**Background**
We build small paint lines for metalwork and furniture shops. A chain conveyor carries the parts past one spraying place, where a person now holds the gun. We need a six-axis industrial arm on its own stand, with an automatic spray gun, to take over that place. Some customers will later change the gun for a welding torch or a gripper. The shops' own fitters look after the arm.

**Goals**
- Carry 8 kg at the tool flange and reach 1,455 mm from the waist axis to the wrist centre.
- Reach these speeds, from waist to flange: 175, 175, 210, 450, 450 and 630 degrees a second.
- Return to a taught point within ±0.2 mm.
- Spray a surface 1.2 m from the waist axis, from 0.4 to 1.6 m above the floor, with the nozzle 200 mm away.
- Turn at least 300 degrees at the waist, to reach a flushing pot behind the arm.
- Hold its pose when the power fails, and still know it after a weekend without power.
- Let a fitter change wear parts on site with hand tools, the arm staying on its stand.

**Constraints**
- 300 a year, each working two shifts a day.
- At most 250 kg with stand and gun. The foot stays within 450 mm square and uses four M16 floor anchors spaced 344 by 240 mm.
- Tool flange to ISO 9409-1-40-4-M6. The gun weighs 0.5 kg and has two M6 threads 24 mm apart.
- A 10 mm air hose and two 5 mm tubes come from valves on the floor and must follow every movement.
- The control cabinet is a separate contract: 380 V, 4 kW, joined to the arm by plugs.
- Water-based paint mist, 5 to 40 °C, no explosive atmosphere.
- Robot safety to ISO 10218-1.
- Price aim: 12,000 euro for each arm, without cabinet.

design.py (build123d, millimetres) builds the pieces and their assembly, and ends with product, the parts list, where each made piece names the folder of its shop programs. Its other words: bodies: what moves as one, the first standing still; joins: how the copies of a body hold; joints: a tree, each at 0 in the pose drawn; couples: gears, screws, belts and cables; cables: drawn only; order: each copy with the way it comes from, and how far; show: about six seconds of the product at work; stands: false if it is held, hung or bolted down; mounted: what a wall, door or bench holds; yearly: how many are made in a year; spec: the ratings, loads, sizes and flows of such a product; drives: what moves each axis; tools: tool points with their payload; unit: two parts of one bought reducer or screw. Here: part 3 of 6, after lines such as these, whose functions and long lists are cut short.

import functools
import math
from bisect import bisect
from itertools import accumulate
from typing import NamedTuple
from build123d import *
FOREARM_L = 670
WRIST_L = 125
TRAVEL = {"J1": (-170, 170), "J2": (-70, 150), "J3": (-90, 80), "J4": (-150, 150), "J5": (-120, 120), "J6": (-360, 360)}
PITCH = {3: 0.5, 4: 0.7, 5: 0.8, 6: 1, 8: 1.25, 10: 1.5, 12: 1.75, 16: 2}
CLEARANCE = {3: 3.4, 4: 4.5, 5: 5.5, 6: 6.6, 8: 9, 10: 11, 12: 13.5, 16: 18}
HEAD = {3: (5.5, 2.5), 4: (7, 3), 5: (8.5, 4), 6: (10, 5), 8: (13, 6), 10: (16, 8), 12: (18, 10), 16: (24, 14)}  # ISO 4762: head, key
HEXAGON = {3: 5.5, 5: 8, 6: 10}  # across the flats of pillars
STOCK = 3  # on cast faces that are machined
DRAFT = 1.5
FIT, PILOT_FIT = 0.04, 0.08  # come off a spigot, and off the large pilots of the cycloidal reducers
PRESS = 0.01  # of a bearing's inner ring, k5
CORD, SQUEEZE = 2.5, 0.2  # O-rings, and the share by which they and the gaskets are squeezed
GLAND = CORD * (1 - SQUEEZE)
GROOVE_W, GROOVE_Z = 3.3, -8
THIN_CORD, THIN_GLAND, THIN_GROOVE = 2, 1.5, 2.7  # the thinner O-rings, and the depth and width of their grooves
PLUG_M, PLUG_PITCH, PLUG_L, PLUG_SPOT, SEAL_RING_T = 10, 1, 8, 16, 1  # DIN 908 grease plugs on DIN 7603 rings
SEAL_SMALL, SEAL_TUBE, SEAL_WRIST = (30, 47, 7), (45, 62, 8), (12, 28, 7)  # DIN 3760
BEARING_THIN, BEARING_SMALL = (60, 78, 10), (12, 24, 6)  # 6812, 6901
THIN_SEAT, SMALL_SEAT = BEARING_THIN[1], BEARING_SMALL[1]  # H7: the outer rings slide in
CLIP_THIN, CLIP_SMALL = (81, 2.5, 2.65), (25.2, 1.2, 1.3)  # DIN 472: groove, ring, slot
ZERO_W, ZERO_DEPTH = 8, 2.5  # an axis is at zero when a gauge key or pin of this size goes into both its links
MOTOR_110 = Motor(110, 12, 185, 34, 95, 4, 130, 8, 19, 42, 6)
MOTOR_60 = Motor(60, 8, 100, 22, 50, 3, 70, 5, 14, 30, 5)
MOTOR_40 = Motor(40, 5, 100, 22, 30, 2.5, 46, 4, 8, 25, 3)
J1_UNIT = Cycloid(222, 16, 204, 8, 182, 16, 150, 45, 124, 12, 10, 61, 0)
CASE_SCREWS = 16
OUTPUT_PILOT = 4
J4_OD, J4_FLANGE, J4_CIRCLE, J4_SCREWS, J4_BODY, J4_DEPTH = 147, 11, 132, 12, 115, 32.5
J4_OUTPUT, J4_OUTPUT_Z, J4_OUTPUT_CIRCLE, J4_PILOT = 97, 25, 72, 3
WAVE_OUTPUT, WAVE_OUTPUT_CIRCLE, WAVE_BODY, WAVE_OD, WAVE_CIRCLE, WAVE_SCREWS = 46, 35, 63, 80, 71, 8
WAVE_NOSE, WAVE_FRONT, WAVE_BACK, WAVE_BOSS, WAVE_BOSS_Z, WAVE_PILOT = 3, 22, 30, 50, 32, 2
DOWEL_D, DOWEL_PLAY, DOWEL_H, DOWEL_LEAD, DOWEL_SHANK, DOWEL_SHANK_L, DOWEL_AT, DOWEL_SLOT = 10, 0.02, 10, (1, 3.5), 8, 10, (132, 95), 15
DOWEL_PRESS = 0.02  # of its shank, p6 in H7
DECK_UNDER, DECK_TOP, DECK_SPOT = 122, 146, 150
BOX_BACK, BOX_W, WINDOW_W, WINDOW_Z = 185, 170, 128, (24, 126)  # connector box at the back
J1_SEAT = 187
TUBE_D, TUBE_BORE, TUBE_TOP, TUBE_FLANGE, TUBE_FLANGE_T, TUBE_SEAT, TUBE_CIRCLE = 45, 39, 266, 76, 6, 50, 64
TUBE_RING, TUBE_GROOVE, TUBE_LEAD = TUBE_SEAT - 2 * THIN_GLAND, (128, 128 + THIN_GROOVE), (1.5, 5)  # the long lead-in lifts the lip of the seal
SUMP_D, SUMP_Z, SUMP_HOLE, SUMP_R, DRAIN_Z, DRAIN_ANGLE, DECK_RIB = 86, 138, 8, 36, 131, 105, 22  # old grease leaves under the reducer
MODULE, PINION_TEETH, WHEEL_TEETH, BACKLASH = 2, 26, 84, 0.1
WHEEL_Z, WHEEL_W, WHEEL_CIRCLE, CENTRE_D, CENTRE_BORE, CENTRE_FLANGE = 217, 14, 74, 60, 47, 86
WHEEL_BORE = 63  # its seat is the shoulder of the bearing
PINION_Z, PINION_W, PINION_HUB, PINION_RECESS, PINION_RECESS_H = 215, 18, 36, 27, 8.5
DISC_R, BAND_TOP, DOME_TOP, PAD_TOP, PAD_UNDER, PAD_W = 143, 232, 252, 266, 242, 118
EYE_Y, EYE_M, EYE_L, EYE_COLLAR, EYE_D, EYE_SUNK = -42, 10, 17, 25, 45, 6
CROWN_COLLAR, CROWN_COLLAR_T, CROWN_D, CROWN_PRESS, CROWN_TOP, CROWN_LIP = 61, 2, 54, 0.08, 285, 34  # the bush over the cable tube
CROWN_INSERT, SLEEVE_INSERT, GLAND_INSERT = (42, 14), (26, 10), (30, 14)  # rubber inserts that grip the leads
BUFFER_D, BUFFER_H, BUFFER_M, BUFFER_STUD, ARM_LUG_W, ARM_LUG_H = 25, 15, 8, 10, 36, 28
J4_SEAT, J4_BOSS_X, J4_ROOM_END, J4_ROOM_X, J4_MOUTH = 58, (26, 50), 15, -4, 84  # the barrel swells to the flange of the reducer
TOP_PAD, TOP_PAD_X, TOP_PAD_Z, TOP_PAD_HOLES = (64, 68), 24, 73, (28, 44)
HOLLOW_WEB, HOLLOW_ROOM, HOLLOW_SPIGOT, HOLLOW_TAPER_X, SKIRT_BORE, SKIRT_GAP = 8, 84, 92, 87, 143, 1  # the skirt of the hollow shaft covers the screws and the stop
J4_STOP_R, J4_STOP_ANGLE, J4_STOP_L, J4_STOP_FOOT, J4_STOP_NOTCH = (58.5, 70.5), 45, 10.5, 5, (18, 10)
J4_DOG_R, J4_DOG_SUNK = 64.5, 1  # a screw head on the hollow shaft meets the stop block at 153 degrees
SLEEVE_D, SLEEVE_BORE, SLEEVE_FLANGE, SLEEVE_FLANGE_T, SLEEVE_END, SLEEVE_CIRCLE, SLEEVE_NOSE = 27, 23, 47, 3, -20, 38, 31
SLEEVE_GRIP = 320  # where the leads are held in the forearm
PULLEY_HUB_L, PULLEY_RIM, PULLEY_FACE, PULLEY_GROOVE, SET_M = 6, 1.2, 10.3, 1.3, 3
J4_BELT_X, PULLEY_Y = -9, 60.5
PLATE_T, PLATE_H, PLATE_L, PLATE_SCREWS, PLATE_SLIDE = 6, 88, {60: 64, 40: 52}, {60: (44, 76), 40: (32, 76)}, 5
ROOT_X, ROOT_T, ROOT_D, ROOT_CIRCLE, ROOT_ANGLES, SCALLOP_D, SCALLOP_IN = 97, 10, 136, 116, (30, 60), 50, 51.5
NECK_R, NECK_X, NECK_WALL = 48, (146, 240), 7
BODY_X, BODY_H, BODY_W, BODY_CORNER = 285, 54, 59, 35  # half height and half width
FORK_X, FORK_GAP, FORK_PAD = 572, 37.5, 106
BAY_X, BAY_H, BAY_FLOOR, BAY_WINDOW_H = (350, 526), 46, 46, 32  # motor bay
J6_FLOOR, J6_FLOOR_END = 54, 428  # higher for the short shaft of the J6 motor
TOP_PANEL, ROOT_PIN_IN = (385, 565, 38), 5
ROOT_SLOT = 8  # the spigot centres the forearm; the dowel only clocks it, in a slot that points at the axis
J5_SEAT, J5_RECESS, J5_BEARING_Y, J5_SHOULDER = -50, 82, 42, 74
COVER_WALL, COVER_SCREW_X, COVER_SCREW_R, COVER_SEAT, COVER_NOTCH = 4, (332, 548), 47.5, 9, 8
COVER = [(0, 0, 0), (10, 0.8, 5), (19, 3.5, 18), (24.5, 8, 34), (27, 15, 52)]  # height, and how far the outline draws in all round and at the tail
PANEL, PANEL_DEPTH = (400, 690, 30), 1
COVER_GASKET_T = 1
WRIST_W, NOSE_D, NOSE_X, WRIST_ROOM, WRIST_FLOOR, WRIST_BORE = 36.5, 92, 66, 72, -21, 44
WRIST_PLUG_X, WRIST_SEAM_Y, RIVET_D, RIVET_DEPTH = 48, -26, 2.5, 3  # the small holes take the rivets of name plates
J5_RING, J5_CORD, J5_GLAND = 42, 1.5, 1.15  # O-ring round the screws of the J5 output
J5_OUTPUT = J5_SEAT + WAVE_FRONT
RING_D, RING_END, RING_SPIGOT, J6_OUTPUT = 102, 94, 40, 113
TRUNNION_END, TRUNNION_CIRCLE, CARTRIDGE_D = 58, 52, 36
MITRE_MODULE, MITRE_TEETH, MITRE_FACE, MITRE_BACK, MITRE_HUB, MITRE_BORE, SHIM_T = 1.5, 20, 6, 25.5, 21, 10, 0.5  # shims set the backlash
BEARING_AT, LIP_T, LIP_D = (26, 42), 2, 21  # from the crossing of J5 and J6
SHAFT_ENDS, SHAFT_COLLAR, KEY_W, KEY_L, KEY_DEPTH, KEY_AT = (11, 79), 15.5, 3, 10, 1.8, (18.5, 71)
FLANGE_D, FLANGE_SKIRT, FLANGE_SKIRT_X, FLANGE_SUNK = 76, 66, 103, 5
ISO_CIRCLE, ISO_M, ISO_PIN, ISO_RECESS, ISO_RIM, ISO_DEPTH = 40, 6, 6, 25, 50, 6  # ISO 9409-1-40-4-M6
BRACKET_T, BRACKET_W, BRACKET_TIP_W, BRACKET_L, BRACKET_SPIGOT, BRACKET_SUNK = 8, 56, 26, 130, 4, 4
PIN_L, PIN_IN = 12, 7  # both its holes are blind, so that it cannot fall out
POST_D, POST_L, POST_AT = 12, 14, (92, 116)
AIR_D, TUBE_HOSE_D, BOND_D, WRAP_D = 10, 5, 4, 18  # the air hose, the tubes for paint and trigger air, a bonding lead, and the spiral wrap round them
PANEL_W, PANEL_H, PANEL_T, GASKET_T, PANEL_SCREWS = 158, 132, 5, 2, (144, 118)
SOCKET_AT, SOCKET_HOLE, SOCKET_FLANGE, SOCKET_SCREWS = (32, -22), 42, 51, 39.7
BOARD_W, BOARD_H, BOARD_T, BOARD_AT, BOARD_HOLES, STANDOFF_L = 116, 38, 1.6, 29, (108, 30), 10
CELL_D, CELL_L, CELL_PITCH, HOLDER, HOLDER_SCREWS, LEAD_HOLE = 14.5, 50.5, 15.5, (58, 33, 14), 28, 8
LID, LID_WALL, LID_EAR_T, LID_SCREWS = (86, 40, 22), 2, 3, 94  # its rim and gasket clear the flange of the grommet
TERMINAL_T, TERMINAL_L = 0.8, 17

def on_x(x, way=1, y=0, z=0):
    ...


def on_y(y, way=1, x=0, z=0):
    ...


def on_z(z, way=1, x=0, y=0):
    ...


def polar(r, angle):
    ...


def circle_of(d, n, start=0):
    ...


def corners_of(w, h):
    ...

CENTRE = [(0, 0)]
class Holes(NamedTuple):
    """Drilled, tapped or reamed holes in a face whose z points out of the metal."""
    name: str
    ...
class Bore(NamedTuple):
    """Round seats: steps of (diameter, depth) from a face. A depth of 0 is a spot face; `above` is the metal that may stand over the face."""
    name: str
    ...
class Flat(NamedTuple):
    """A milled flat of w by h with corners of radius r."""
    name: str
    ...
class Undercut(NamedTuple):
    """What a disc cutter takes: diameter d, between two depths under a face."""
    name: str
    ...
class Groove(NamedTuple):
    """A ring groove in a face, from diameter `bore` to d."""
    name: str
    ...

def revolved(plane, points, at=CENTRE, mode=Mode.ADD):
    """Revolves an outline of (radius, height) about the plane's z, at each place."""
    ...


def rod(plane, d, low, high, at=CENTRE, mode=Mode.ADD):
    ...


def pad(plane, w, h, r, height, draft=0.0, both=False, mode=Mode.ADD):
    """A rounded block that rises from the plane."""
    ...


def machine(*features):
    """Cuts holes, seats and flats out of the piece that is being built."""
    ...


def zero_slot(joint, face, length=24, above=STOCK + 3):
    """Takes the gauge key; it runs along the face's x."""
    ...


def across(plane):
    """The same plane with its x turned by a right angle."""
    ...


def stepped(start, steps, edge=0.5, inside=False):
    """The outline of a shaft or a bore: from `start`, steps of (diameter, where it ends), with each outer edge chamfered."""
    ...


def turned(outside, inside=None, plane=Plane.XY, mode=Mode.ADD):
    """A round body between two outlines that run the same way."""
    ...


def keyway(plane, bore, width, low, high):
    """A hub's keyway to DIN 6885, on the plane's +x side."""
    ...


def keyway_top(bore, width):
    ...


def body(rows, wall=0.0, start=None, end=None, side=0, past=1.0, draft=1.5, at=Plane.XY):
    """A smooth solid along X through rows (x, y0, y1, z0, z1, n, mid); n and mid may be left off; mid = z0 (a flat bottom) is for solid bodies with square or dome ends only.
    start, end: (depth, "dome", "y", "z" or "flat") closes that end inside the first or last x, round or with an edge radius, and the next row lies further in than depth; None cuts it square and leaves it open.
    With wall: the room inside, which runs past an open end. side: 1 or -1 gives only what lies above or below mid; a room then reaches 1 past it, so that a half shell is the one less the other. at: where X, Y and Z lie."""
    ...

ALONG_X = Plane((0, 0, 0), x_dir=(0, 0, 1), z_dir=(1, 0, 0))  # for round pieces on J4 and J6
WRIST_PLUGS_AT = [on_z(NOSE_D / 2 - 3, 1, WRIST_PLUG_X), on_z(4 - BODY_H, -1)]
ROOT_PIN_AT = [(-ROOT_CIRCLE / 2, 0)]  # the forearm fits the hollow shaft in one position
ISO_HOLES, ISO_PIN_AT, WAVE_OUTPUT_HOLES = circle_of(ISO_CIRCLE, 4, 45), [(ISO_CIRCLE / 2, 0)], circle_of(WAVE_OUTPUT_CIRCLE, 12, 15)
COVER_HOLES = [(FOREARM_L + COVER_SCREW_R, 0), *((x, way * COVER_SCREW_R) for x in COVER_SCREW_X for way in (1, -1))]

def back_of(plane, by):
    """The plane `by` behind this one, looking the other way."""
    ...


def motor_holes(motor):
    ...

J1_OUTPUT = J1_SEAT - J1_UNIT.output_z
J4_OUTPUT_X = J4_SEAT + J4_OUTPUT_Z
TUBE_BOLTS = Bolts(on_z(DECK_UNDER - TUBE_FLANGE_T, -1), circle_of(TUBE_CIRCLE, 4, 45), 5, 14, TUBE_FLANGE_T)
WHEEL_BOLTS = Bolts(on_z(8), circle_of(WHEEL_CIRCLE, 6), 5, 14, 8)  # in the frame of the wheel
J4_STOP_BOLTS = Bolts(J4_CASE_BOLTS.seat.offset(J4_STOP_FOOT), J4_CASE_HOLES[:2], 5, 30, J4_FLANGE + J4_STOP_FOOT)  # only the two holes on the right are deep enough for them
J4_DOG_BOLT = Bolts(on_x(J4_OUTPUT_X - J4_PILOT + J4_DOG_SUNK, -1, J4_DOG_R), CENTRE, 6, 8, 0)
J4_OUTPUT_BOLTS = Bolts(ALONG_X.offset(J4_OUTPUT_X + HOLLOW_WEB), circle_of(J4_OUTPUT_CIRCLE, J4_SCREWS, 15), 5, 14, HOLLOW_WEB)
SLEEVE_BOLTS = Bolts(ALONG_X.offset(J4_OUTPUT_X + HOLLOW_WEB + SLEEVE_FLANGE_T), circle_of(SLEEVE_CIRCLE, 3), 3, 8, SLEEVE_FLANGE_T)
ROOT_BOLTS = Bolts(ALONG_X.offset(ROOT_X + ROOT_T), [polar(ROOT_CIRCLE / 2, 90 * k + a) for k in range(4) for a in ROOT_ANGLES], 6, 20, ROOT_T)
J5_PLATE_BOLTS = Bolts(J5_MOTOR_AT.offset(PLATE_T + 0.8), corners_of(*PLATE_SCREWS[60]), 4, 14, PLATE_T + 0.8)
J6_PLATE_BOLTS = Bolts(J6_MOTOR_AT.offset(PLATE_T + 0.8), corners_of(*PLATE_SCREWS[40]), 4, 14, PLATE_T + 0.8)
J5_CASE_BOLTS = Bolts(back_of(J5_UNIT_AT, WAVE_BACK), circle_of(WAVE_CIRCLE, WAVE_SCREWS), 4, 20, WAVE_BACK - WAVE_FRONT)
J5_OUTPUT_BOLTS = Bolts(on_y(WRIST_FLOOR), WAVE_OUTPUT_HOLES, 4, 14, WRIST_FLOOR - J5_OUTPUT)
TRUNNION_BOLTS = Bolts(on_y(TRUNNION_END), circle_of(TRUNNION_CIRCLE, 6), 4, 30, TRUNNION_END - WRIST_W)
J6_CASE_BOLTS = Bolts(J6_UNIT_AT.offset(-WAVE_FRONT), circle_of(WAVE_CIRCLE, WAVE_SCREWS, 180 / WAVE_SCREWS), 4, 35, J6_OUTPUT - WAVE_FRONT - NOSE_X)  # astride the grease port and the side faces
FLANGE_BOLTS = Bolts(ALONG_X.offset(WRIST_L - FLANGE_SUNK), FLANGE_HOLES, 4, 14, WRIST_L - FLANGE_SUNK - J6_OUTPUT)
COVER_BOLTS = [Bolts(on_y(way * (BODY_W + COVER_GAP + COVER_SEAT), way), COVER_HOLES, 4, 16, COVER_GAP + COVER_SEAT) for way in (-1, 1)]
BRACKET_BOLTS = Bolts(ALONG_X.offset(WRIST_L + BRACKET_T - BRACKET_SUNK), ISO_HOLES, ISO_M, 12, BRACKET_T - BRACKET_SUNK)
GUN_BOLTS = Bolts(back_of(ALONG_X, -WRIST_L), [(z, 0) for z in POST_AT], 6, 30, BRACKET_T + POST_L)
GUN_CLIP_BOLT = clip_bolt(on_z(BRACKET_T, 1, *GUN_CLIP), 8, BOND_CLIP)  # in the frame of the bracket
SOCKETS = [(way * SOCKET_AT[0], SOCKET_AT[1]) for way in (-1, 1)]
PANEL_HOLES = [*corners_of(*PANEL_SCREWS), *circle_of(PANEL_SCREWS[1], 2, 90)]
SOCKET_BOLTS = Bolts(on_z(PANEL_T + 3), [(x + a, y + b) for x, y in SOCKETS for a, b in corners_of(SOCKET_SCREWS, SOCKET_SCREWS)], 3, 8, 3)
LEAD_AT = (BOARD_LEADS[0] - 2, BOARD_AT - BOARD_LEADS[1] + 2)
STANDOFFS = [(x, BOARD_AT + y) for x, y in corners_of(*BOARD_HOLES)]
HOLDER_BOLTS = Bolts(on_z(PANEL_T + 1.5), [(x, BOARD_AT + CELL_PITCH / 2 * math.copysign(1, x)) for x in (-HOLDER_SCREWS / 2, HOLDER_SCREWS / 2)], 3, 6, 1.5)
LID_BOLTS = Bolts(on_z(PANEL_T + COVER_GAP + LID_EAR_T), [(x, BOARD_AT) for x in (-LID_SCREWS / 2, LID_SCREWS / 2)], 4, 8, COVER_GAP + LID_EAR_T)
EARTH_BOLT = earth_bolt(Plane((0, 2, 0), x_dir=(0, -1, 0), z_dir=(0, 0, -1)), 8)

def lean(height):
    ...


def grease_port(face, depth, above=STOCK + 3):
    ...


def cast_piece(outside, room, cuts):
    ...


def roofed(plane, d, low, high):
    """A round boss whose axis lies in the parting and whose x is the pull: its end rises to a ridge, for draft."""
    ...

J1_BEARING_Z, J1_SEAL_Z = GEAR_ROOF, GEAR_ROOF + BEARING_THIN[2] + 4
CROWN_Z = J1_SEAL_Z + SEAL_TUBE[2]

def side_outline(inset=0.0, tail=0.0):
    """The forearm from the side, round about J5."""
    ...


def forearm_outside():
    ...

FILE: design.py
@functools.cache
def forearm_room():
    r, swing = NECK_R - NECK_WALL, TRAVEL["J5"][1] + 2
    rows = [(NECK_X[1] - 20, -r - 0.5, r + 0.5, -r - 0.5, r + 0.5, 2), (255, -47, 47, -44, 44, 2.2), (290, -49, 49, -44, 44, 2.4), (320, -45, 45, -45, 45, 2.6), (BAY_X[0] + 6, -34, 34, -44, 44, 3)]
    with BuildPart() as room:
        revolved(ALONG_X, [(0, ROOT_X - 25), (r - 3, ROOT_X - 25), (r - 3, ROOT_X + 12), (r, ROOT_X + 20), (r, NECK_X[1] - 10), (0, NECK_X[1] - 10)])
        add(body(rows, draft=0))
        with BuildPart(mode=Mode.PRIVATE) as inside:
            pad(on_x(BAY_X[0] - 6), 2 * (BAY_FLOOR - 9), 2 * (BODY_H - NECK_WALL), 5, FORK_X - BAY_X[0] - 2)
            fillet(inside.edges().group_by(Axis.X)[-1], 4)
        add(inside.part)
        bay = on_y(0, 1, sum(BAY_X) / 2)
        pad(bay, BAY_X[1] - BAY_X[0] - 8, 2 * BAY_WINDOW_H, 8, BODY_W, both=True)
        for way, floor, start, end in ((-1, BAY_FLOOR, *BAY_X), (1, J6_FLOOR, BAY_X[0], J6_FLOOR_END + 30), (1, BAY_FLOOR, J6_FLOOR_END, BAY_X[1])):
            pad(on_y(way * (floor + 2), way, (start + end) / 2), end - start, 2 * BAY_H, 10, BODY_W + 19 - floor)
        for way in (1, -1):
            pad(on_y(way * (BAY_FLOOR + 2), way, FORK_X - 6), 96, 2 * BAY_WINDOW_H + 4, 12, 30)  # lightens the fork
        with BuildPart(mode=Mode.PRIVATE) as fork:
            pad(on_z(0, 1, FORK_X + 100), 200, 2 * FORK_GAP + 4, 10, BODY_H + 15, both=True)
            for way in (1, -1):  # room for the nose of the wrist at the ends of its swing
                with BuildSketch(Plane(Pos(FOREARM_L, 0, 0) * Rot(0, way * swing, 0) * on_x(BODY_H - 14).location)):
                    Circle(RING_D / 2 + 2)
                extrude(amount=65)
            for way in (1, -1):
                rod(on_y(way * (FORK_GAP - STOCK), way, FOREARM_L), FORK_PAD, 0, 20, mode=Mode.SUBTRACT)
        add(fork.part)
        rod(on_y(0, 1, FOREARM_L), WAVE_BODY - 2 * STOCK, -BODY_W - 20, 0)
        rod(on_y(0, 1, FOREARM_L), J5_SHOULDER - 2 * STOCK, 0, BODY_W + 20)
    return room.part


def forearm_side(way, plate, motor):
    return [Flat("face for the cover", on_y(way * BODY_W, way, (BODY_X + FOREARM_L + BODY_H) / 2), FOREARM_L + BODY_H - BODY_X + 20, 2 * BODY_H + 20),
            Flat("seat of the motor plate", plate.seat.offset(-plate.grip), PLATE_L[motor.frame] + 2 * PLATE_SLIDE + 4, 2 * BAY_H - 1, 6, BODY_W - BAY_FLOOR + 1),
            plate.tapped("motor plate", through=9), COVER_BOLTS[way > 0].tapped("cover")]


FORK_FACE = on_y(BODY_W, 1, FOREARM_L)
J5_CLIP_Y = J5_BEARING_Y + BEARING_THIN[2]
ROOT_SLOT_DEPTH = PIN_L - ROOT_PIN_IN + 0.5
FOREARM_CUTS = {
    "J6 side": [*forearm_side(1, J6_PLATE_BOLTS, MOTOR_40),
                Bore("seats of the J5 bearing and reducer", FORK_FACE, [(BEARING_THIN[1] + 6, 0), (BEARING_THIN[1], BODY_W - J5_BEARING_Y), (J5_SHOULDER, BODY_W - FORK_GAP + STOCK + 1), (WAVE_BODY, BODY_W - J5_SEAT + 1)],
                     lead=0.8),
                Undercut("circlip groove", FORK_FACE, CLIP_THIN[0], BODY_W - J5_CLIP_Y - CLIP_THIN[2], BODY_W - J5_CLIP_Y),
                Undercut("inner face of the near arm", FORK_FACE, FORK_PAD + 4, BODY_W - FORK_GAP, BODY_W - FORK_GAP + 6),
                Undercut("inner face of the far arm", FORK_FACE, FORK_PAD + 4, BODY_W + FORK_GAP - 6, BODY_W + FORK_GAP)],
    "J5 side": [*forearm_side(-1, J5_PLATE_BOLTS, MOTOR_60), Bore("recess of the J5 reducer", on_y(-BODY_W, -1, FOREARM_L), [(J5_RECESS, BODY_W + J5_SEAT)], above=1),
                J5_CASE_BOLTS.tapped("J5 case screws", through=-J5_SEAT - FORK_GAP)],
    "root": [Bore("seat on the hollow shaft", back_of(ALONG_X, -ROOT_X), [(ROOT_D + 4, 0), (HOLLOW_SPIGOT, 4)], lead=0.8),
             Undercut("screw pockets", back_of(ALONG_X, -ROOT_X), SCALLOP_D, ROOT_T, ROOT_T + 32, [polar(SCALLOP_IN + SCALLOP_D / 2, 90 * k + a) for k in range(4) for a in ROOT_ANGLES]),
             Holes("root screws", back_of(ALONG_X, -ROOT_X), ROOT_BOLTS.at, CLEARANCE[6], ROOT_T + 0.5),
             Flat("slot for the dowel", across(on_x(ROOT_X + ROOT_SLOT_DEPTH, -1, 0, ROOT_PIN_AT[0][0])), ROOT_SLOT, ISO_PIN, ISO_PIN / 2 - 0.5, ROOT_SLOT_DEPTH + STOCK)],
    "underside": [zero_slot("J5", across(on_z(-BODY_H, -1, FOREARM_L, FORK_GAP + 4)))],
    "jig": [Holes("rivet", on_x(FOREARM_L + BODY_H, 1, -FORK_GAP - 5), CENTRE, RIVET_D, RIVET_DEPTH)]}


def make_forearm():
    return cast_piece(forearm_outside(), forearm_room(), FOREARM_CUTS)


@functools.cache
def cover_outside():
    """A side cover, with its rim on z = 0 and x as in the forearm."""
    with BuildPart() as cover:
        loft([Plane.XY.offset(z) * side_outline(inset, tail) for z, inset, tail in COVER])
        extrude(Plane.XY * side_outline(), amount=-STOCK)
        pad(on_z(COVER[-1][0] + 1, -1, (PANEL[0] + PANEL[1]) / 2), PANEL[1] - PANEL[0], 2 * PANEL[2], PANEL[2] - 6, 1 + PANEL_DEPTH, 45, mode=Mode.SUBTRACT)
    return cover.part


COVER_BOSSES = [Plane((x + 4 * (not y), y * (1 + 4 / COVER_SCREW_R), 0), x_dir=(not y, y, 0), z_dir=(0, 0, 1)) for x, y in COVER_HOLES]


@functools.cache
def cover_room():
    top = COVER[-1][0] - COVER_WALL - PANEL_DEPTH
    with BuildPart() as room:
        loft([Plane.XY.offset(z) * side_outline(inset, tail) for z, inset, tail in ((-STOCK - 1, 4, 4), (9, 5, 11), (17, 7.5, 26), (top, 12, 48))], ruled=True)
        for boss in COVER_BOSSES:
            pad(boss.offset(-STOCK - 2), 19, 13, 6, top + 10, -3, mode=Mode.SUBTRACT)
    return room.part


COVER_CUTS = {"rim": [Flat("rim", on_z(0, -1, (BODY_X + FOREARM_L + BODY_H) / 2), FOREARM_L + BODY_H - BODY_X + 20, 2 * BODY_H + 20)],
              "outside": [*(Flat("screw seat", boss.offset(COVER_SEAT), COVER_NOTCH + 8, COVER_NOTCH, COVER_NOTCH / 2 - 0.5, COVER[-1][0] - COVER_SEAT) for boss in COVER_BOSSES),
                          Holes("screws", on_z(COVER_SEAT), COVER_HOLES, CLEARANCE[4], COVER_SEAT + 0.5)]}


def make_side_cover():
    return cast_piece(cover_outside(), cover_room(), COVER_CUTS)


def make_side_cover_gasket():
    with BuildPart() as gasket:
        with BuildSketch():
            add(side_outline())
            add(side_outline(COVER_WALL + 1, COVER_WALL + 1), mode=Mode.SUBTRACT)
            with Locations(*COVER_HOLES):
                Circle(BODY_H - COVER_SCREW_R - 0.5)
                Circle(CLEARANCE[4] / 2, mode=Mode.SUBTRACT)
        extrude(amount=COVER_GASKET_T)
    return gasket.part


# ---------------------------------------------------------------- wrist
@functools.cache
def wrist_outside():
    w, r = WRIST_W + 2, NOSE_D / 2
    with BuildPart() as wrist:
        pad(Plane.XY, 3 * BODY_H, 2 * (w + lean(BODY_H)), 4, BODY_H + 1, DRAFT, both=True)
        rod(on_y(0), 2 * BODY_H, -2 * w, 2 * w, mode=Mode.INTERSECT)
        revolved(on_y(WRIST_SEAM_Y), [(BODY_H - 0.6, 0), (BODY_H + 0.6, -1.5), (BODY_H + 0.6, 1.5)], mode=Mode.SUBTRACT)
        revolved(ALONG_X, [(0, 0), (WRIST_W - 2, 0), (r - 2, 22), (r, 34), (r, NOSE_X), (0, NOSE_X)])
        roofed(ALONG_X, NOSE_D, NOSE_X - 2, NOSE_X + STOCK - 1)
    return wrist.part


@functools.cache
def wrist_room():
    r, side, nose = WRIST_ROOM / 2, WRIST_BORE / 2 - STOCK, RING_SPIGOT / 2 - STOCK
    with BuildPart() as room:
        revolved(on_y(0), [(0, WRIST_FLOOR + 2), (r - 3, WRIST_FLOOR + 2), (r, WRIST_FLOOR + 5), (r, 18), (r - 3, 21), (side, 21), (side, WRIST_W + 20), (0, WRIST_W + 20)])
        rod(ALONG_X, 2 * nose, 0, NOSE_X + 20)
    return room.part


WRIST_SWEEP = 2 * BODY_H + 4
WRIST_CUTS = {
    "trunnion side": [Bore("seat of the trunnion, floor for the J5 screws", on_y(WRIST_W), [(WRIST_SWEEP, 0), (WRIST_BORE, WRIST_W - WRIST_FLOOR)], above=11, lead=0.8),
                      TRUNNION_BOLTS.tapped("trunnion")],
    "reducer side": [Bore("seat on the J5 output", on_y(-WRIST_W, -1), [(WRIST_SWEEP, 0), (WAVE_BODY + 3, WRIST_W + J5_OUTPUT - WAVE_PILOT), (WAVE_OUTPUT, WRIST_W + J5_OUTPUT)], above=11, lead=0.5),
                     Holes("J5 output screws", on_y(J5_OUTPUT, -1), WAVE_OUTPUT_HOLES, CLEARANCE[4], J5_OUTPUT_BOLTS.grip + 0.5),
                     Groove("O-ring", on_y(J5_OUTPUT, -1), J5_RING, WAVE_OUTPUT, J5_GLAND)],
    "nose": [Bore("seat of the nose ring", ALONG_X.offset(NOSE_X), [(NOSE_D + 4, 0), (RING_SPIGOT + 2 * GROOVE_W, GLAND), (RING_SPIGOT, NOSE_X - 28)], lead=0.3), J6_CASE_BOLTS.tapped("J6 case screws")],
    "top": [*grease_port(WRIST_PLUGS_AT[0], (NOSE_D - RING_SPIGOT) / 2 + 2), Holes("rivet", on_z(NOSE_D / 2), [(NOSE_X - 6, 0)], RIVET_D, RIVET_DEPTH),
            Holes("rivets", on_z(BODY_H), circle_of(2 * WRIST_W - 11, 2, 90), RIVET_D, RIVET_DEPTH)],
    "underside": [*grease_port(WRIST_PLUGS_AT[1], BODY_H - WRIST_ROOM / 2 - 2), zero_slot("J5", across(on_z(-BODY_H, -1, 0, WRIST_W - 6)))]}


def make_wrist_body():
    return cast_piece(wrist_outside(), wrist_room(), WRIST_CUTS)


# ---------------------------------------------------------------- turned pieces; z is the place along their axis in the link
TUBE_Z = DECK_UNDER - TUBE_FLANGE_T
TUBE_TRACK = SUMP_Z - 1, TUBE_TOP - TUBE_LEAD[1]
TUBE_OUT = [*stepped(TUBE_Z, [(TUBE_FLANGE, DECK_UNDER), (TUBE_SEAT - FIT, TUBE_TRACK[0])], 1), *((TUBE_D / 2, z) for z in TUBE_TRACK), (TUBE_D / 2 - TUBE_LEAD[0], TUBE_TOP)]
TUBE_IN = stepped(TUBE_Z, [(TUBE_BORE, TUBE_TOP)], 0.6, True)
TUBE_CUTS = [TUBE_BOLTS.clear("flange screws")]


def make_cable_tube():
    with BuildPart() as tube:
        turned(TUBE_OUT, TUBE_IN)
        turned([(TUBE_SEAT / 2, z) for z in TUBE_GROOVE], [(TUBE_RING / 2, z) for z in TUBE_GROOVE], mode=Mode.SUBTRACT)
        machine(*TUBE_CUTS)
    return tube.part


CROWN_INSERT_Z = TUBE_TOP + 4
CROWN_OUT = stepped(CROWN_Z, [(CROWN_COLLAR, CROWN_Z + CROWN_COLLAR_T), (CROWN_D + CROWN_PRESS, PAD_TOP), (CROWN_D - 2, CROWN_TOP)], 0.5)
CROWN_IN = stepped(CROWN_Z, [(TUBE_D + 4, TUBE_TOP + 2), (CROWN_LIP, CROWN_INSERT_Z), (CROWN_INSERT[0], CROWN_TOP)], 0.8, True)


def make_harness_bush():
    with BuildPart() as bush:  # turns with the turret, and holds the leads clear of the tube
        turned(CROWN_OUT, CROWN_IN)
    return bush.part


def spur_outline(teeth):
    """Involute teeth at 20 degrees, the first on +x."""
    pitch, angle = MODULE * teeth / 2, math.radians(20)
    base, tip, root = pitch * math.cos(angle), pitch + MODULE, pitch - 1.25 * MODULE
    low = max(base, root + 0.3 * MODULE)

    def half(r):
        a = math.acos(base / r)
        return math.degrees((math.pi * MODULE / 2 - BACKLASH) / (2 * pitch) + math.tan(angle) - angle - math.tan(a) + a)

    foot = min(half(low) + math.degrees(0.25 * MODULE / root), 175 / teeth)
    with BuildSketch(mode=Mode.PRIVATE) as outline:
        with BuildLine():
            for k in range(teeth):
                mid = 360 * k / teeth
                for way in (-1, 1):
                    Line(polar(root, mid + way * foot), polar(low, mid + way * half(low)))
                    ThreePointArc(*(polar(r, mid + way * half(r)) for r in (low, pitch, tip)))
                ThreePointArc(polar(tip, mid - half(tip)), polar(tip, mid), polar(tip, mid + half(tip)))
                Line(polar(root, mid + foot), polar(root, mid + 360 / teeth - foot))
        make_face()
    return outline.sketch


WHEEL_OUT, WHEEL_IN = [(MODULE * (WHEEL_TEETH + 2) / 2, z) for z in (0, WHEEL_W)], stepped(0, [(WHEEL_BORE, WHEEL_BOLTS.grip), (CENTRE_FLANGE, WHEEL_W)], 0.8, True)
WHEEL_CUTS = [WHEEL_BOLTS.clear("screws")]


def make_j1_wheel():
    with BuildPart() as wheel:
        extrude(spur_outline(WHEEL_TEETH), amount=WHEEL_W)
        turned(WHEEL_IN, mode=Mode.SUBTRACT)
        machine(*WHEEL_CUTS)
    return wheel.part


PINION_L = PAD_TOP - MOTOR_110.pilot_h - 0.5 - PINION_Z  # up to the shoulder of the motor shaft
PINION_HUB_OUT = stepped(PINION_W - 1, [(PINION_HUB, PINION_L)], 0.8)
PINION_IN = stepped(0, [(PINION_RECESS, PINION_RECESS_H), (MOTOR_110.shaft, PINION_L)], 0.5, True)


def make_j1_pinion():
    with BuildPart() as pinion:
        extrude(spur_outline(PINION_TEETH), amount=PINION_W)
        turned(PINION_HUB_OUT)
        turned(PINION_IN, mode=Mode.SUBTRACT)
        keyway(Plane.XY, MOTOR_110.shaft, MOTOR_110.key, 0, PINION_L)
    return pinion.part


HOLLOW_X, HOLLOW_FACE, HOLLOW_END = J4_SEAT + J4_FLANGE + SKIRT_GAP, J4_OUTPUT_X - J4_PILOT, ROOT_X + 3.5
HOLLOW_OUT = [(J4_OD / 2 - 0.5, HOLLOW_X), (J4_OD / 2, HOLLOW_X + 0.5), (J4_OD / 2, HOLLOW_TAPER_X), (ROOT_D / 2, ROOT_X),
              ((HOLLOW_SPIGOT - FIT) / 2, ROOT_X), *stepped(ROOT_X, [(HOLLOW_SPIGOT - FIT, HOLLOW_END)], 0.8)[2:]]
HOLLOW_IN = stepped(HOLLOW_X, [(SKIRT_BORE, HOLLOW_FACE), (J4_OUTPUT, J4_OUTPUT_X), (SLEEVE_D, J4_OUTPUT_X + HOLLOW_WEB), (HOLLOW_ROOM, HOLLOW_END)], 0.6, True)


def about_z(holes):
    """Holes that are given along a link's X, in the frame of a round piece."""
    return holes._replace(face=Plane(ALONG_X.location.inverse() * holes.face.location))


HOLLOW_CUTS = [about_z(h) for h in (J4_OUTPUT_BOLTS.clear("J4 output screws"), SLEEVE_BOLTS.tapped("sleeve", HOLLOW_WEB), ROOT_BOLTS.tapped("forearm", ROOT_X - HOLLOW_FACE),
                                    Holes("dowel", ALONG_X.offset(ROOT_X), ROOT_PIN_AT, ISO_PIN, ROOT_PIN_IN + 0.5, "ream"))]
HOLLOW_DOG = [about_z(f) for f in (Bore("seat of the stop dog", J4_DOG_BOLT.seat, [(HEAD[J4_DOG_BOLT.m][0] + 1, 0)], above=J4_DOG_SUNK + 1), J4_DOG_BOLT.tapped("stop dog"))]
HOLLOW_SLOT = about_z(zero_slot("J4", on_z(TOP_PAD_Z, 1, HOLLOW_FACE + 14)))


def make_hollow_shaft():
    with BuildPart() as shaft:
        turned(HOLLOW_OUT, HOLLOW_IN)
        machine(*HOLLOW_CUTS, *HOLLOW_DOG, HOLLOW_SLOT)
    return shaft.part


def stop_block_outline():
    inner, outer = ([polar(r, 180 + way * J4_STOP_ANGLE / 2) for way in (-1, 0, 1)] for r in J4_STOP_R)
    with BuildSketch(mode=Mode.PRIVATE) as outline:
        with BuildLine():
            ThreePointArc(*inner)
            Line(inner[2], outer[2])
            ThreePointArc(*outer)
            Line(outer[0], inner[0])
        make_face()
        fillet(outline.vertices(), 0.5)
    return outline.sketch


STOP_BLOCK_CUTS = [*(Flat("notch for a screw head", on_z(J4_STOP_FOOT, 1, x - (J4_STOP_NOTCH[0] - J4_STOP_NOTCH[1]) / 2, y), *J4_STOP_NOTCH, J4_STOP_NOTCH[1] / 2 - 0.5, J4_STOP_L) for x, y in J4_STOP_BOLTS.at),
                   Holes("screws", on_z(J4_STOP_FOOT), J4_STOP_BOLTS.at, CLEARANCE[J4_STOP_BOLTS.m], J4_STOP_FOOT + 0.5)]


def make_j4_stop_block():
    with BuildPart() as block:
        extrude(stop_block_outline(), amount=J4_STOP_L, dir=(0, 0, 1))
        machine(*STOP_BLOCK_CUTS)
    return block.part


SLEEVE_X = J4_OUTPUT_X + HOLLOW_WEB
SLEEVE_FACE = SLEEVE_X + SLEEVE_FLANGE_T
SLEEVE_TIP = SLEEVE_GRIP + SLEEVE_INSERT[1] + 2
SLEEVE_OUT = stepped(SLEEVE_END, [(SLEEVE_D - 0.2, SLEEVE_X), (SLEEVE_FLANGE, SLEEVE_FACE), (SLEEVE_NOSE, SLEEVE_TIP)], 0.5)
SLEEVE_IN = stepped(SLEEVE_END, [(SLEEVE_BORE, SLEEVE_GRIP), (SLEEVE_INSERT[0], SLEEVE_TIP)], 0.6, True)
SLEEVE_CUTS = [about_z(SLEEVE_BOLTS.clear("screws"))]


def make_cable_sleeve():
    with BuildPart() as sleeve:
        turned(SLEEVE_OUT, SLEEVE_IN)
        machine(*SLEEVE_CUTS)
    return sleeve.part


LIP_Z, CLIP_Z = BEARING_AT[0] - LIP_T, BEARING_AT[1] + BEARING_SMALL[2]
CARTRIDGE_BORE = [(LIP_D, BEARING_AT[0]), (SMALL_SEAT, TRUNNION_END - SEAL_WRIST[2])]
TRUNNION_RING, TRUNNION_GROOVE = WRIST_BORE - 2 * THIN_GLAND, (29, 29 + THIN_GROOVE)
TRUNNION_OUT = stepped(LIP_Z, [(WRIST_BORE - FIT, WRIST_W), (BEARING_THIN[0] + PRESS, TRUNNION_END)], 0.8)
TRUNNION_IN = stepped(LIP_Z, [*CARTRIDGE_BORE, (SEAL_WRIST[1], TRUNNION_END)], 0.5, True)
TRUNNION_CUTS = [Holes("screws", on_z(TRUNNION_END), TRUNNION_BOLTS.at, CLEARANCE[4], TRUNNION_BOLTS.grip + 0.5)]


def make_trunnion():
    with BuildPart() as trunnion:
        turned(TRUNNION_OUT, TRUNNION_IN)
        rod(Plane.XY, CLIP_SMALL[0], CLIP_Z, CLIP_Z + CLIP_SMALL[2], mode=Mode.SUBTRACT)
        turned([(WRIST_BORE / 2, z) for z in TRUNNION_GROOVE], [(TRUNNION_RING / 2, z) for z in TRUNNION_GROOVE], mode=Mode.SUBTRACT)
        machine(*TRUNNION_CUTS)
    return trunnion.part


def zero_notch(d, low, high):
    """The zero slot of J6, across a rim."""
    return zero_slot("J6", across(on_x(d / 2, 1, 0, (low + high) / 2)), high - low + ZERO_W)


RING_SEAT, RING_FLOOR, J6_RING = J6_OUTPUT - WAVE_BACK, J6_OUTPUT - WAVE_BOSS_Z - THIN_GLAND, WAVE_BOSS - 2 * THIN_CORD
RING_OUT = stepped(LIP_Z, [(CARTRIDGE_D, NOSE_X - 14), (RING_SPIGOT - FIT, NOSE_X), (RING_D, RING_END)], 0.8)
RING_IN = stepped(LIP_Z, [*CARTRIDGE_BORE, (SEAL_WRIST[1], RING_FLOOR), (WAVE_BOSS, RING_SEAT), (WAVE_OD + 2, RING_END)], 0.5, True)
RING_CUTS = [Holes("screws", on_z(RING_SEAT), J6_CASE_BOLTS.at, CLEARANCE[4], RING_SEAT - NOSE_X + 0.5), zero_notch(RING_D, NOSE_X, RING_END)]


def make_nose_ring():
    with BuildPart() as ring:
        turned(RING_OUT, RING_IN)
        rod(Plane.XY, CLIP_SMALL[0], CLIP_Z, CLIP_Z + CLIP_SMALL[2], mode=Mode.SUBTRACT)
        machine(*RING_CUTS)
    return ring.part


SHAFT_OUT = stepped(SHAFT_ENDS[0], [(MITRE_BORE - 0.01, BEARING_AT[0] + 0.5), (BEARING_SMALL[0] + PRESS / 2, BEARING_AT[0] + BEARING_SMALL[2]), (SHAFT_COLLAR, BEARING_AT[1]),
                                    (BEARING_SMALL[0] + PRESS / 2, PULLEY_Y), (MITRE_BORE - 0.01, SHAFT_ENDS[1])], 0.4)
SHAFT_THREADS = [Holes("end screw", on_z(z, way), CENTRE, 4, 10, "tap", PITCH[4]) for z, way in zip(SHAFT_ENDS, (-1, 1))]


def make_bevel_shaft():
    with BuildPart() as shaft:
        turned(SHAFT_OUT)
        machine(*SHAFT_THREADS)
        with BuildSketch(*(on_x(MITRE_BORE / 2 - KEY_DEPTH, 1, 0, z) for z in KEY_AT)):
            SlotOverall(KEY_L, KEY_W, rotation=90)
        extrude(amount=KEY_W, mode=Mode.SUBTRACT)
    return shaft.part


SPACER_L = BEARING_AT[1] - BEARING_AT[0] - BEARING_SMALL[2] - 0.05  # shorter than the collar, so that it does not load the balls
SPACER_OUT, SPACER_IN = stepped(0, [(SMALL_SEAT - 0.1, SPACER_L)], 0), stepped(0, [(LIP_D, SPACER_L)], 0, True)


def make_bearing_spacer():
    with BuildPart() as spacer:  # between the outer rings
        turned(SPACER_OUT, SPACER_IN)
    return spacer.part


FLANGE_OUT = stepped(FLANGE_SKIRT_X, [(FLANGE_D, WRIST_L - ISO_DEPTH), (ISO_RIM, WRIST_L)], 0.6)
FLANGE_IN = stepped(FLANGE_SKIRT_X, [(FLANGE_SKIRT, J6_OUTPUT - WAVE_PILOT), (WAVE_OUTPUT, J6_OUTPUT), (ISO_RECESS - 9, WRIST_L - ISO_DEPTH), (ISO_RECESS, WRIST_L)], 0.5, True)
FLANGE_CUTS = [about_z(f) for f in (Bore("screw heads", FLANGE_BOLTS.seat, [(7.5, 0)], FLANGE_BOLTS.at, FLANGE_SUNK + 1), FLANGE_BOLTS.clear("J6 output screws"),
                                    BRACKET_BOLTS.tapped("tool screws"), Holes("tool pin", ALONG_X.offset(WRIST_L), ISO_PIN_AT, ISO_PIN, PIN_IN + 0.5, "ream"))]
FLANGE_CUTS.append(zero_notch(FLANGE_D, FLANGE_SKIRT_X, WRIST_L - ISO_DEPTH))


def make_tool_flange():
    with BuildPart() as flange:
        turned(FLANGE_OUT, FLANGE_IN)
        machine(*FLANGE_CUTS)
    return flange.part


POST_OUT, POST_IN = stepped(0, [(POST_D, POST_L)], 0), stepped(0, [(CLEARANCE[6], POST_L)], 0, True)


def make_gun_post():
    with BuildPart() as post:
        turned(POST_OUT, POST_IN)
    return post.part


# ---------------------------------------------------------------- plates
def bracket_outline():
    r, tip = BRACKET_W / 2, BRACKET_TIP_W / 2
    reach = BRACKET_L - tip
    angle = math.degrees(math.acos((r - tip) / reach))
    a, (u, v) = polar(r, angle), polar(tip, angle)
    with BuildSketch(mode=Mode.PRIVATE) as outline:
        with BuildLine():
            Line(a, (reach + u, v))
            ThreePointArc((reach + u, v), (BRACKET_L, 0), (reach + u, -v))
            Line((reach + u, -v), (a[0], -a[1]))
            ThreePointArc((a[0], -a[1]), (-r, 0), a)
        make_face()
    return outline.sketch


BRACKET_CUTS = [Holes("flange and gun screws", on_z(0, -1), [*ISO_HOLES, *GUN_BOLTS.at], CLEARANCE[6], BRACKET_T + 0.5), Holes("tool pin", on_z(0, -1), ISO_PIN_AT, ISO_PIN + 0.1, PIN_L - PIN_IN + 0.5)]
BRACKET_HEADS = Bore("screw heads", on_z(BRACKET_T - BRACKET_SUNK), [(HEAD[ISO_M][0] + 1, 0)], ISO_HOLES, BRACKET_SUNK + 1)
BRACKET_CLIP = GUN_CLIP_BOLT.tapped("clip of the bonding lead", through=BRACKET_T)


def make_gun_bracket():
    with BuildPart() as bracket:
        extrude(bracket_outline(), amount=BRACKET_T)
        turned([(ISO_RECESS / 2 - 0.5, -BRACKET_SPIGOT), ((ISO_RECESS - FIT) / 2, 0.5 - BRACKET_SPIGOT), ((ISO_RECESS - FIT) / 2, 0)])
        machine(*BRACKET_CUTS, BRACKET_HEADS, BRACKET_CLIP)
    return bracket.part


def motor_plate_blank(motor, pilot):
    with BuildPart() as plate:
        with BuildSketch():
            RectangleRounded(PLATE_L[motor.frame], PLATE_H, 6)
            Circle(pilot / 2, mode=Mode.SUBTRACT)
            with Locations(*corners_of(*PLATE_SCREWS[motor.frame])):
                SlotCenterToCenter(PLATE_SLIDE, CLEARANCE[4], mode=Mode.SUBTRACT)  # to tension the belt
        extrude(amount=PLATE_T)
    return plate.part


def motor_plate_cuts(motor):
    return [Bore("motor pilot", on_z(0, -1), [(motor.pilot, PLATE_T + 0.5)], above=1),
            Holes("motor screws", on_z(0, -1), [(x, -y) for x, y in motor_holes(motor)], motor.screw, PLATE_T + 2 * PITCH[motor.screw], "tap", PITCH[motor.screw])]


def motor_plate(motor):
    with BuildPart() as plate:
        add(motor_plate_blank(motor, motor.pilot - 2))
        machine(*motor_plate_cuts(motor))
    return plate.part


def make_motor_plate_60():
    return motor_plate(MOTOR_60)


def make_motor_plate_40():
    return motor_plate(MOTOR_40)

def connector_plate_blank():
    with BuildPart() as plate:
        with BuildSketch():
            RectangleRounded(PANEL_W, PANEL_H, 7)
            for d, at in ((CLEARANCE[4], PANEL_HOLES), (SOCKET_HOLE, SOCKETS), (LEAD_HOLE, [LEAD_AT])):
                with Locations(*at):
                    Circle(d / 2, mode=Mode.SUBTRACT)
        extrude(amount=PANEL_T)
    return plate.part


PANEL_CUTS = [Holes(name, on_z(PANEL_T), at, m, PANEL_T + 2 * PITCH[m], "tap", PITCH[m]) for name, at, m in (
    ("sockets, battery holder, board", [*SOCKET_BOLTS.at, *HOLDER_BOLTS.at, *STANDOFFS], 3), ("battery cover", LID_BOLTS.at, 4), ("earth screw", [tuple(EARTH_BOLT.seat.origin)[:2]], 5))]


def make_connector_plate():
    with BuildPart() as plate:
        add(connector_plate_blank())
        machine(*PANEL_CUTS)
    return plate.part


def make_connector_gasket():
    with BuildPart() as gasket:
        with BuildSketch():
            RectangleRounded(PANEL_W, PANEL_H, 7)
            RectangleRounded(WINDOW_W + 2, WINDOW_Z[1] - WINDOW_Z[0] + 2, 12, mode=Mode.SUBTRACT)
            with Locations(*PANEL_HOLES):
                Circle(CLEARANCE[4] / 2, mode=Mode.SUBTRACT)
        extrude(amount=GASKET_T)
    return gasket.part


def make_battery_cover():
    w, h, depth = LID
    with BuildPart() as cover:
        pad(Plane.XY, w, h, 5, depth)
        fillet(cover.edges().group_by(Axis.Z)[-1], 3)
        pad(Plane.XY, LID_SCREWS + 10, 14, 5, LID_EAR_T)
        pad(Plane.XY, w - 2 * LID_WALL, h - 2 * LID_WALL, 3, depth - LID_WALL, mode=Mode.SUBTRACT)
        rod(Plane.XY, CLEARANCE[4], 0, LID_EAR_T, circle_of(LID_SCREWS, 2), Mode.SUBTRACT)
    return cover.part


def make_battery_cover_gasket():
    w, h, _ = LID
    with BuildPart() as gasket:
        with BuildSketch():
            RectangleRounded(w, h, 5)
            RectangleRounded(LID_SCREWS + 10, 14, 5)
            RectangleRounded(w - 2 * LID_WALL, h - 2 * LID_WALL, 3, mode=Mode.SUBTRACT)
            with Locations(*circle_of(LID_SCREWS, 2)):
                Circle(CLEARANCE[4] / 2, mode=Mode.SUBTRACT)
        extrude(amount=COVER_GASKET_T)
    return gasket.part


def make_encoder_board():
    with BuildPart() as board:  # joins the six encoders to their socket and to the battery
        with BuildSketch():
            RectangleRounded(BOARD_W, BOARD_H, 3)
            with Locations(*corners_of(*BOARD_HOLES)):
                Circle(1.6, mode=Mode.SUBTRACT)
        extrude(amount=BOARD_T)
    return board.part


# ---------------------------------------------------------------- bought: fasteners
def hexagon(plane, across_flats, height, mode=Mode.ADD):
    with BuildSketch(plane, mode=Mode.PRIVATE) as flats:
        RegularPolygon(across_flats / 2, 6, major_radius=False)
    extrude(flats.sketch, amount=height, mode=mode)


@functools.cache
def make_screw(m, length):
    """ISO 4762"""
    (head, key), tip = HEAD[m], min(0.12 * m, 0.6)
    with BuildPart() as screw:
        turned([(m / 2 - tip, -length), (m / 2, tip - length), (m / 2, 0), (head / 2, 0), (head / 2, 0.9 * m), (head / 2 - 0.09 * m, m)])
        hexagon(on_z(m), key, -0.55 * m, Mode.SUBTRACT)
    return screw.part


def make_set_screw(length):
    """ISO 4026"""
    with BuildPart() as screw:
        turned([(0.38 * SET_M, -length), (SET_M / 2, 0.12 * SET_M - length), (SET_M / 2, 0)])
        hexagon(Plane.XY, SET_M / 2, -0.4 * length, Mode.SUBTRACT)
    return screw.part


def make_washer(bore, d, t):
    with BuildPart() as washer:
        turned([(d / 2, 0), (d / 2, t)], [(bore / 2, 0), (bore / 2, t)])
    return washer.part


def make_dowel(d, length):
    """ISO 2338"""
    with BuildPart() as pin:
        turned(stepped(0, [(d, length)], d / 10))
    return pin.part


def make_locating_pin():
    """The head stands on z = 0."""
    r, shank, (taper, lead) = (DOWEL_D - DOWEL_PLAY) / 2, DOWEL_SHANK + DOWEL_PRESS, DOWEL_LEAD
    with BuildPart() as pin:
        turned([*stepped(-DOWEL_SHANK_L, [(shank, 0)], 0.8)[:2], (shank / 2, 0), (r, 0), (r, DOWEL_H - lead), (r - taper, DOWEL_H)])
    return pin.part


def make_key():
    """DIN 6885 A"""
    with BuildPart() as key:
        with BuildSketch(on_x(0)):
            SlotOverall(KEY_L, KEY_W, rotation=90)
        extrude(amount=KEY_W)
    return key.part


def make_circlip(groove, t, width):
    """DIN 472, as it sits"""
    r = groove / 2
    with BuildPart() as clip:
        with BuildSketch():
            Circle(r)
            with Locations((0, -0.2 * width)):
                Circle(r - 0.8 * width, mode=Mode.SUBTRACT)
            Rectangle(2 * width, 2 * r, align=(Align.CENTER, Align.MAX), mode=Mode.SUBTRACT)
        extrude(amount=t)
    return clip.part


def make_grease_plug():
    with BuildPart() as plug:
        turned(stepped(-PLUG_L, [(PLUG_M, 0), (14, 3)]))
        hexagon(on_z(3), 5, -5, Mode.SUBTRACT)
    return plug.part


def make_drain_plug():
    """DIN 906; its taper is left off"""
    with BuildPart() as plug:
        turned(stepped(-PLUG_L, [(PLUG_M, 0)]))
        hexagon(Plane.XY, 5, -4, Mode.SUBTRACT)
    return plug.part


def make_eye_bolt():
    """DIN 580"""
    with BuildPart() as eye:
        turned([(EYE_M / 2 - 0.6, -EYE_L), (EYE_M / 2, 0.6 - EYE_L), (EYE_M / 2, 0), (EYE_COLLAR / 2, 0), (EYE_COLLAR / 2, 4), (0.3 * EYE_COLLAR, 9)])
        with Locations(Location((0, 0, EYE_D / 2 + 0.5), (90, 0, 0))):
            Torus((EYE_D - EYE_M) / 2, EYE_M / 2)
    return eye.part


def make_grommet():
    with BuildPart() as grommet:  # for the battery leads
        turned(stepped(-1.5, [(LEAD_HOLE + 3, 0), (LEAD_HOLE, PANEL_T), (LEAD_HOLE + 3, PANEL_T + 1.5)], 0), stepped(-1.5, [(LEAD_HOLE - 3, PANEL_T + 1.5)], 0.5, True))
    return grommet.part


def make_standoff(m, length, stud):
    with BuildPart() as standoff:
        hexagon(Plane.XY, HEXAGON[m], length)
        rod(Plane.XY, m, -stud, 0)
        rod(Plane.XY, m, length - 2 * m, length, mode=Mode.SUBTRACT)
    return standoff.part


BARREL_AT = on_x(0, 1, 0, BOND_D / 2 + TERMINAL_T)


def make_ring_terminal():
    """Its barrel lies on +x."""
    with BuildPart() as terminal:
        with BuildSketch():
            Circle(4.75)
            Rectangle(TERMINAL_L - 8, 4, align=(Align.MIN, Align.CENTER))
            Circle(2.65, mode=Mode.SUBTRACT)
        extrude(amount=TERMINAL_T)
        rod(BARREL_AT, BOND_D + 1.4, TERMINAL_L - 10, TERMINAL_L)
        rod(BARREL_AT, BOND_D, TERMINAL_L - 6, TERMINAL_L, mode=Mode.SUBTRACT)
    return terminal.part


# ---------------------------------------------------------------- bought: bearings, seals, buffers
def make_bearing_ring(size, outer):
    d, od, w = size
    wall = (od - d) / 2
    with BuildPart() as ring:
        if outer:
            turned(stepped(0, [(od, w)], 0.4), [(d / 2 + 0.32 * wall + 0.05, 0.4), (d / 2 + 0.32 * wall + 0.05, w - 0.4)])
        else:
            turned([(d / 2 + 0.32 * wall, 0), (d / 2 + 0.32 * wall, w)], stepped(0, [(d, w)], 0.4, True))
    return ring.part


def make_shaft_seal(size):
    d, od, w = size
    r, h = d / 2, (od - d) / 2
    case = [(0.93, 0), (1, 0.1), (1, 0.9), (0.93, 1), (0.76, 1), (0.72, 0.95), (0.72, 0.28)]
    lip = [(0.3, 0.28), (0.25, 0.42), (0.36, 0.6), (0.36, 0.88), (0.3, 0.95), (0.23, 0.95), (0, 0.72), (0.205, 0.28), (0.22, 0)]
    with BuildPart() as seal:
        revolved(Plane.XY, [*((r + a * h, b * w) for a, b in case), *((r + a * w, b * w) for a, b in lip)])
    return seal.part


def make_o_ring(bore, cord=CORD):
    with BuildPart() as ring:
        Torus((bore + cord) / 2, cord / 2)
    return ring.part


def make_buffer():
    with BuildPart() as buffer:
        turned([(BUFFER_M / 2, -BUFFER_STUD), (BUFFER_M / 2, 0), (BUFFER_D / 2, 0), (BUFFER_D / 2, BUFFER_H - 3), (BUFFER_D / 2 - 2, BUFFER_H)])
    return buffer.part


# ---------------------------------------------------------------- bought: servo motors; the flange is z = 0 and the plugs lie on +x
def motor_plugs(motor):
    """Diameter, height and place of the power plug and the encoder plug."""
    height = 20 if motor.frame > 60 else 11
    return [(0.2 * motor.frame, motor.frame / 2 + height, motor.cap - motor.length + 0.5 * motor.frame), (0.17 * motor.frame, 0.4 * motor.frame + height, motor.cap / 2 - motor.length)]


def rotor_outline(motor, play=0.0):
    """Encoder disc, brake disc, magnet drum and journals; with play, the room for them."""
    f, back = motor.frame, motor.cap - motor.length
    journal, brake = motor.shaft + 6 + play / 5, back + 0.2 * motor.length
    return stepped(back - 12 - play, [(0.45 * f + 2 * play, back - 10 + play), (journal, back + 6 - play), (0.62 * f + 2 * play, back + 11 + play), (journal, brake - play),
                                      (0.55 * f + 2 * play, -motor.flange - 6 + play), (journal, motor.pilot_h + 0.5)], 0)


def make_motor_housing(motor):
    f, back = motor.frame, motor.cap - motor.length
    corners, seam = motor.circle - HEAD[motor.screw][0] - 2, back + 0.2 * motor.length
    with BuildPart() as housing:
        with BuildSketch() as flange:
            Rectangle(f, f)
            chamfer(flange.vertices(), 0.04 * f)
        extrude(amount=-motor.flange)
        with BuildSketch(on_z(-motor.flange)):
            Rectangle(f, f)
            Rectangle(corners, corners, rotation=45, mode=Mode.INTERSECT)  # corners left free for the screws
        extrude(amount=back + motor.flange)
        turned(stepped(-motor.length, [(0.8 * f, back)], 0.08 * f)[:3] + [(0.4 * f, back)])
        turned([(r := (motor.pilot - FIT) / 2, 0), (r, motor.pilot_h - 0.5), (r - 0.5, motor.pilot_h)])
        for d, height, z in motor_plugs(motor):
            turned(stepped(0.3 * f, [(d, height - 5), (0.75 * d, height)]), plane=on_x(0, 1, 0, z))
        with BuildSketch(on_z(seam)):  # seam between stator and brake
            Rectangle(f + 2, f + 2)
            RectangleRounded(f - 1.2, f - 1.2, 0.3 * f, mode=Mode.SUBTRACT)
            Rectangle(f, 0.3 * f, align=(Align.MIN, Align.CENTER), mode=Mode.SUBTRACT)
        extrude(amount=0.8, mode=Mode.SUBTRACT)
        if f > 60:  # screws of the brake, sunk in the corners, and those of the encoder cap
            head, key = HEAD[4]
            for angle in (45, 135, 225, 315):
                corner = Plane((*polar(corners / 2, angle), seam + head), z_dir=(*polar(1, angle), 0))
                rod(corner, head + 2, -2, 0, mode=Mode.SUBTRACT)
                for seat in (corner.offset(-2), on_z(back, -1, *polar(0.4 * f + head / 2, angle))):
                    rod(seat, head - 1, 0, 2)
                    hexagon(seat.offset(2), key, -1.5, Mode.SUBTRACT)
        turned(rotor_outline(motor, 0.5), mode=Mode.SUBTRACT)
        rod(Plane.XY, CLEARANCE[motor.screw], -motor.flange, 0, motor_holes(motor), Mode.SUBTRACT)
    return housing.part


def make_motor_rotor(motor):
    with BuildPart() as rotor:
        turned(rotor_outline(motor))
        turned(stepped(motor.pilot_h, [(motor.shaft, motor.shaft_l)]))
        with BuildSketch(on_x(0, 1, 0, motor.shaft_l - 0.3 * motor.shaft_l - 2)):  # its key
            SlotOverall(0.6 * motor.shaft_l, motor.key, rotation=90)
        extrude(amount=keyway_top(motor.shaft, motor.key) - 0.3)
        if motor.frame > 60:
            rod(Plane.XY, 6, motor.shaft_l - 16, motor.shaft_l, mode=Mode.SUBTRACT)
    return rotor.part


# ---------------------------------------------------------------- bought: cycloidal reducers
PLANET_T, INPUT_TEETH_D = 6, 17


def carrier_outline(unit, play=0.0):
    d = unit.output - PILOT_FIT + 2 * play
    return stepped(-unit.spigot_l, [(d, unit.output_z)], 0 if play else 0.8)


def make_cycloid_case(unit):
    with BuildPart() as case:
        collar = [] if unit.sunk else [(unit.spigot, unit.output_z - OUTPUT_PILOT - 2)]
        turned(stepped(-unit.spigot_l, [(unit.spigot - PILOT_FIT, 0), (unit.od, unit.flange), *collar], 0.8))
        turned([(unit.spigot / 2 + 1, GROOVE_Z + z) for z in (-GROOVE_W / 2, GROOVE_W / 2)], [(unit.spigot / 2 - GLAND, GROOVE_Z + z) for z in (-GROOVE_W / 2, GROOVE_W / 2)], mode=Mode.SUBTRACT)
        turned(carrier_outline(unit, 0.1), mode=Mode.SUBTRACT)
        holes = circle_of(unit.circle, CASE_SCREWS, 180 / CASE_SCREWS)
        rod(Plane.XY, CLEARANCE[unit.screw], 0, unit.flange, holes, Mode.SUBTRACT)
        if unit.sunk:
            rod(Plane.XY, HEAD[unit.screw][0] + 1, unit.flange - unit.sunk, unit.flange, holes, Mode.SUBTRACT)
    return case.part


def output_threads(unit):
    return Holes("output", on_z(unit.output_z), circle_of(unit.output_circle, unit.output_n), unit.output_screw, 20, "tap", PITCH[unit.output_screw])


def make_cycloid_output(unit):
    sun = CENTRE_D + 6 if unit is J1_UNIT else INPUT_TEETH_D
    planet = (unit.output - sun) / 2 - 2
    with BuildPart() as output:
        turned(carrier_outline(unit))
        rod(Plane.XY, planet, -unit.spigot_l - PLANET_T + 0.5, -unit.spigot_l - 0.5, cranks := circle_of(sun + planet + 1, 3))  # the gears on its three crankshafts
        rod(Plane.XY, planet / 2, -unit.spigot_l - 1, 0, cranks)
        rod(Plane.XY, unit.bore if unit is not J1_UNIT else CENTRE_D + 0.2, -unit.spigot_l, unit.output_z - 20, mode=Mode.SUBTRACT)
        rod(Plane.XY, unit.bore if unit is not J1_UNIT else CENTRE_BORE, 0, unit.output_z, mode=Mode.SUBTRACT)
        if unit is J1_UNIT:  # grease passes along the crankshafts
            rod(Plane.XY, SUMP_HOLE, -unit.spigot_l, unit.output_z, circle_of(SUMP_D - SUMP_HOLE, 3, 60), Mode.SUBTRACT)
        machine(output_threads(unit))
    return output.part


def make_input_gear(motor, length):
    """Keyed to the motor shaft; z counts from the motor's flange."""
    start, hub = motor.pilot_h + 2, motor.shaft_l + 8
    with BuildPart() as gear:
        turned(stepped(start, [(SEAL_SMALL[0], hub), (INPUT_TEETH_D - 2, length - 16), (INPUT_TEETH_D, length)], 1), stepped(start, [(motor.shaft, motor.shaft_l), (CLEARANCE[6], length)], 0.3, True))
        keyway(Plane.XY, motor.shaft, motor.key, start, motor.shaft_l)
    return gear.part


CENTRE_THREADS = WHEEL_BOLTS.tapped("wheel", 5)


def make_centre_gear():
    """The hollow input of the J1 reducer; z counts from the underside of the wheel."""
    planets, low = J1_SEAT + J1_UNIT.spigot_l + 0.5 - WHEEL_Z, J1_OUTPUT + 21 - WHEEL_Z
    top = J1_BEARING_Z + BEARING_THIN[2] - WHEEL_Z
    with BuildPart() as gear:
        turned(stepped(low, [(CENTRE_D, planets), (CENTRE_D + 6, planets + PLANET_T), (CENTRE_FLANGE, 0), (WHEEL_BORE, J1_BEARING_Z - WHEEL_Z), (CENTRE_D + PRESS, top)]),
               stepped(low, [(CENTRE_BORE, top)], 0.5, True))
        rod(Plane.XY, WHEEL_BOLTS.m, planets + PLANET_T, 0, WHEEL_BOLTS.at, Mode.SUBTRACT)
    return gear.part


# ---------------------------------------------------------------- bought: strain wave reducers
J4_OUTPUT_THREADS = Holes("output", on_z(J4_OUTPUT_Z), J4_OUTPUT_BOLTS.at, 5, 7.5, "tap", PITCH[5])
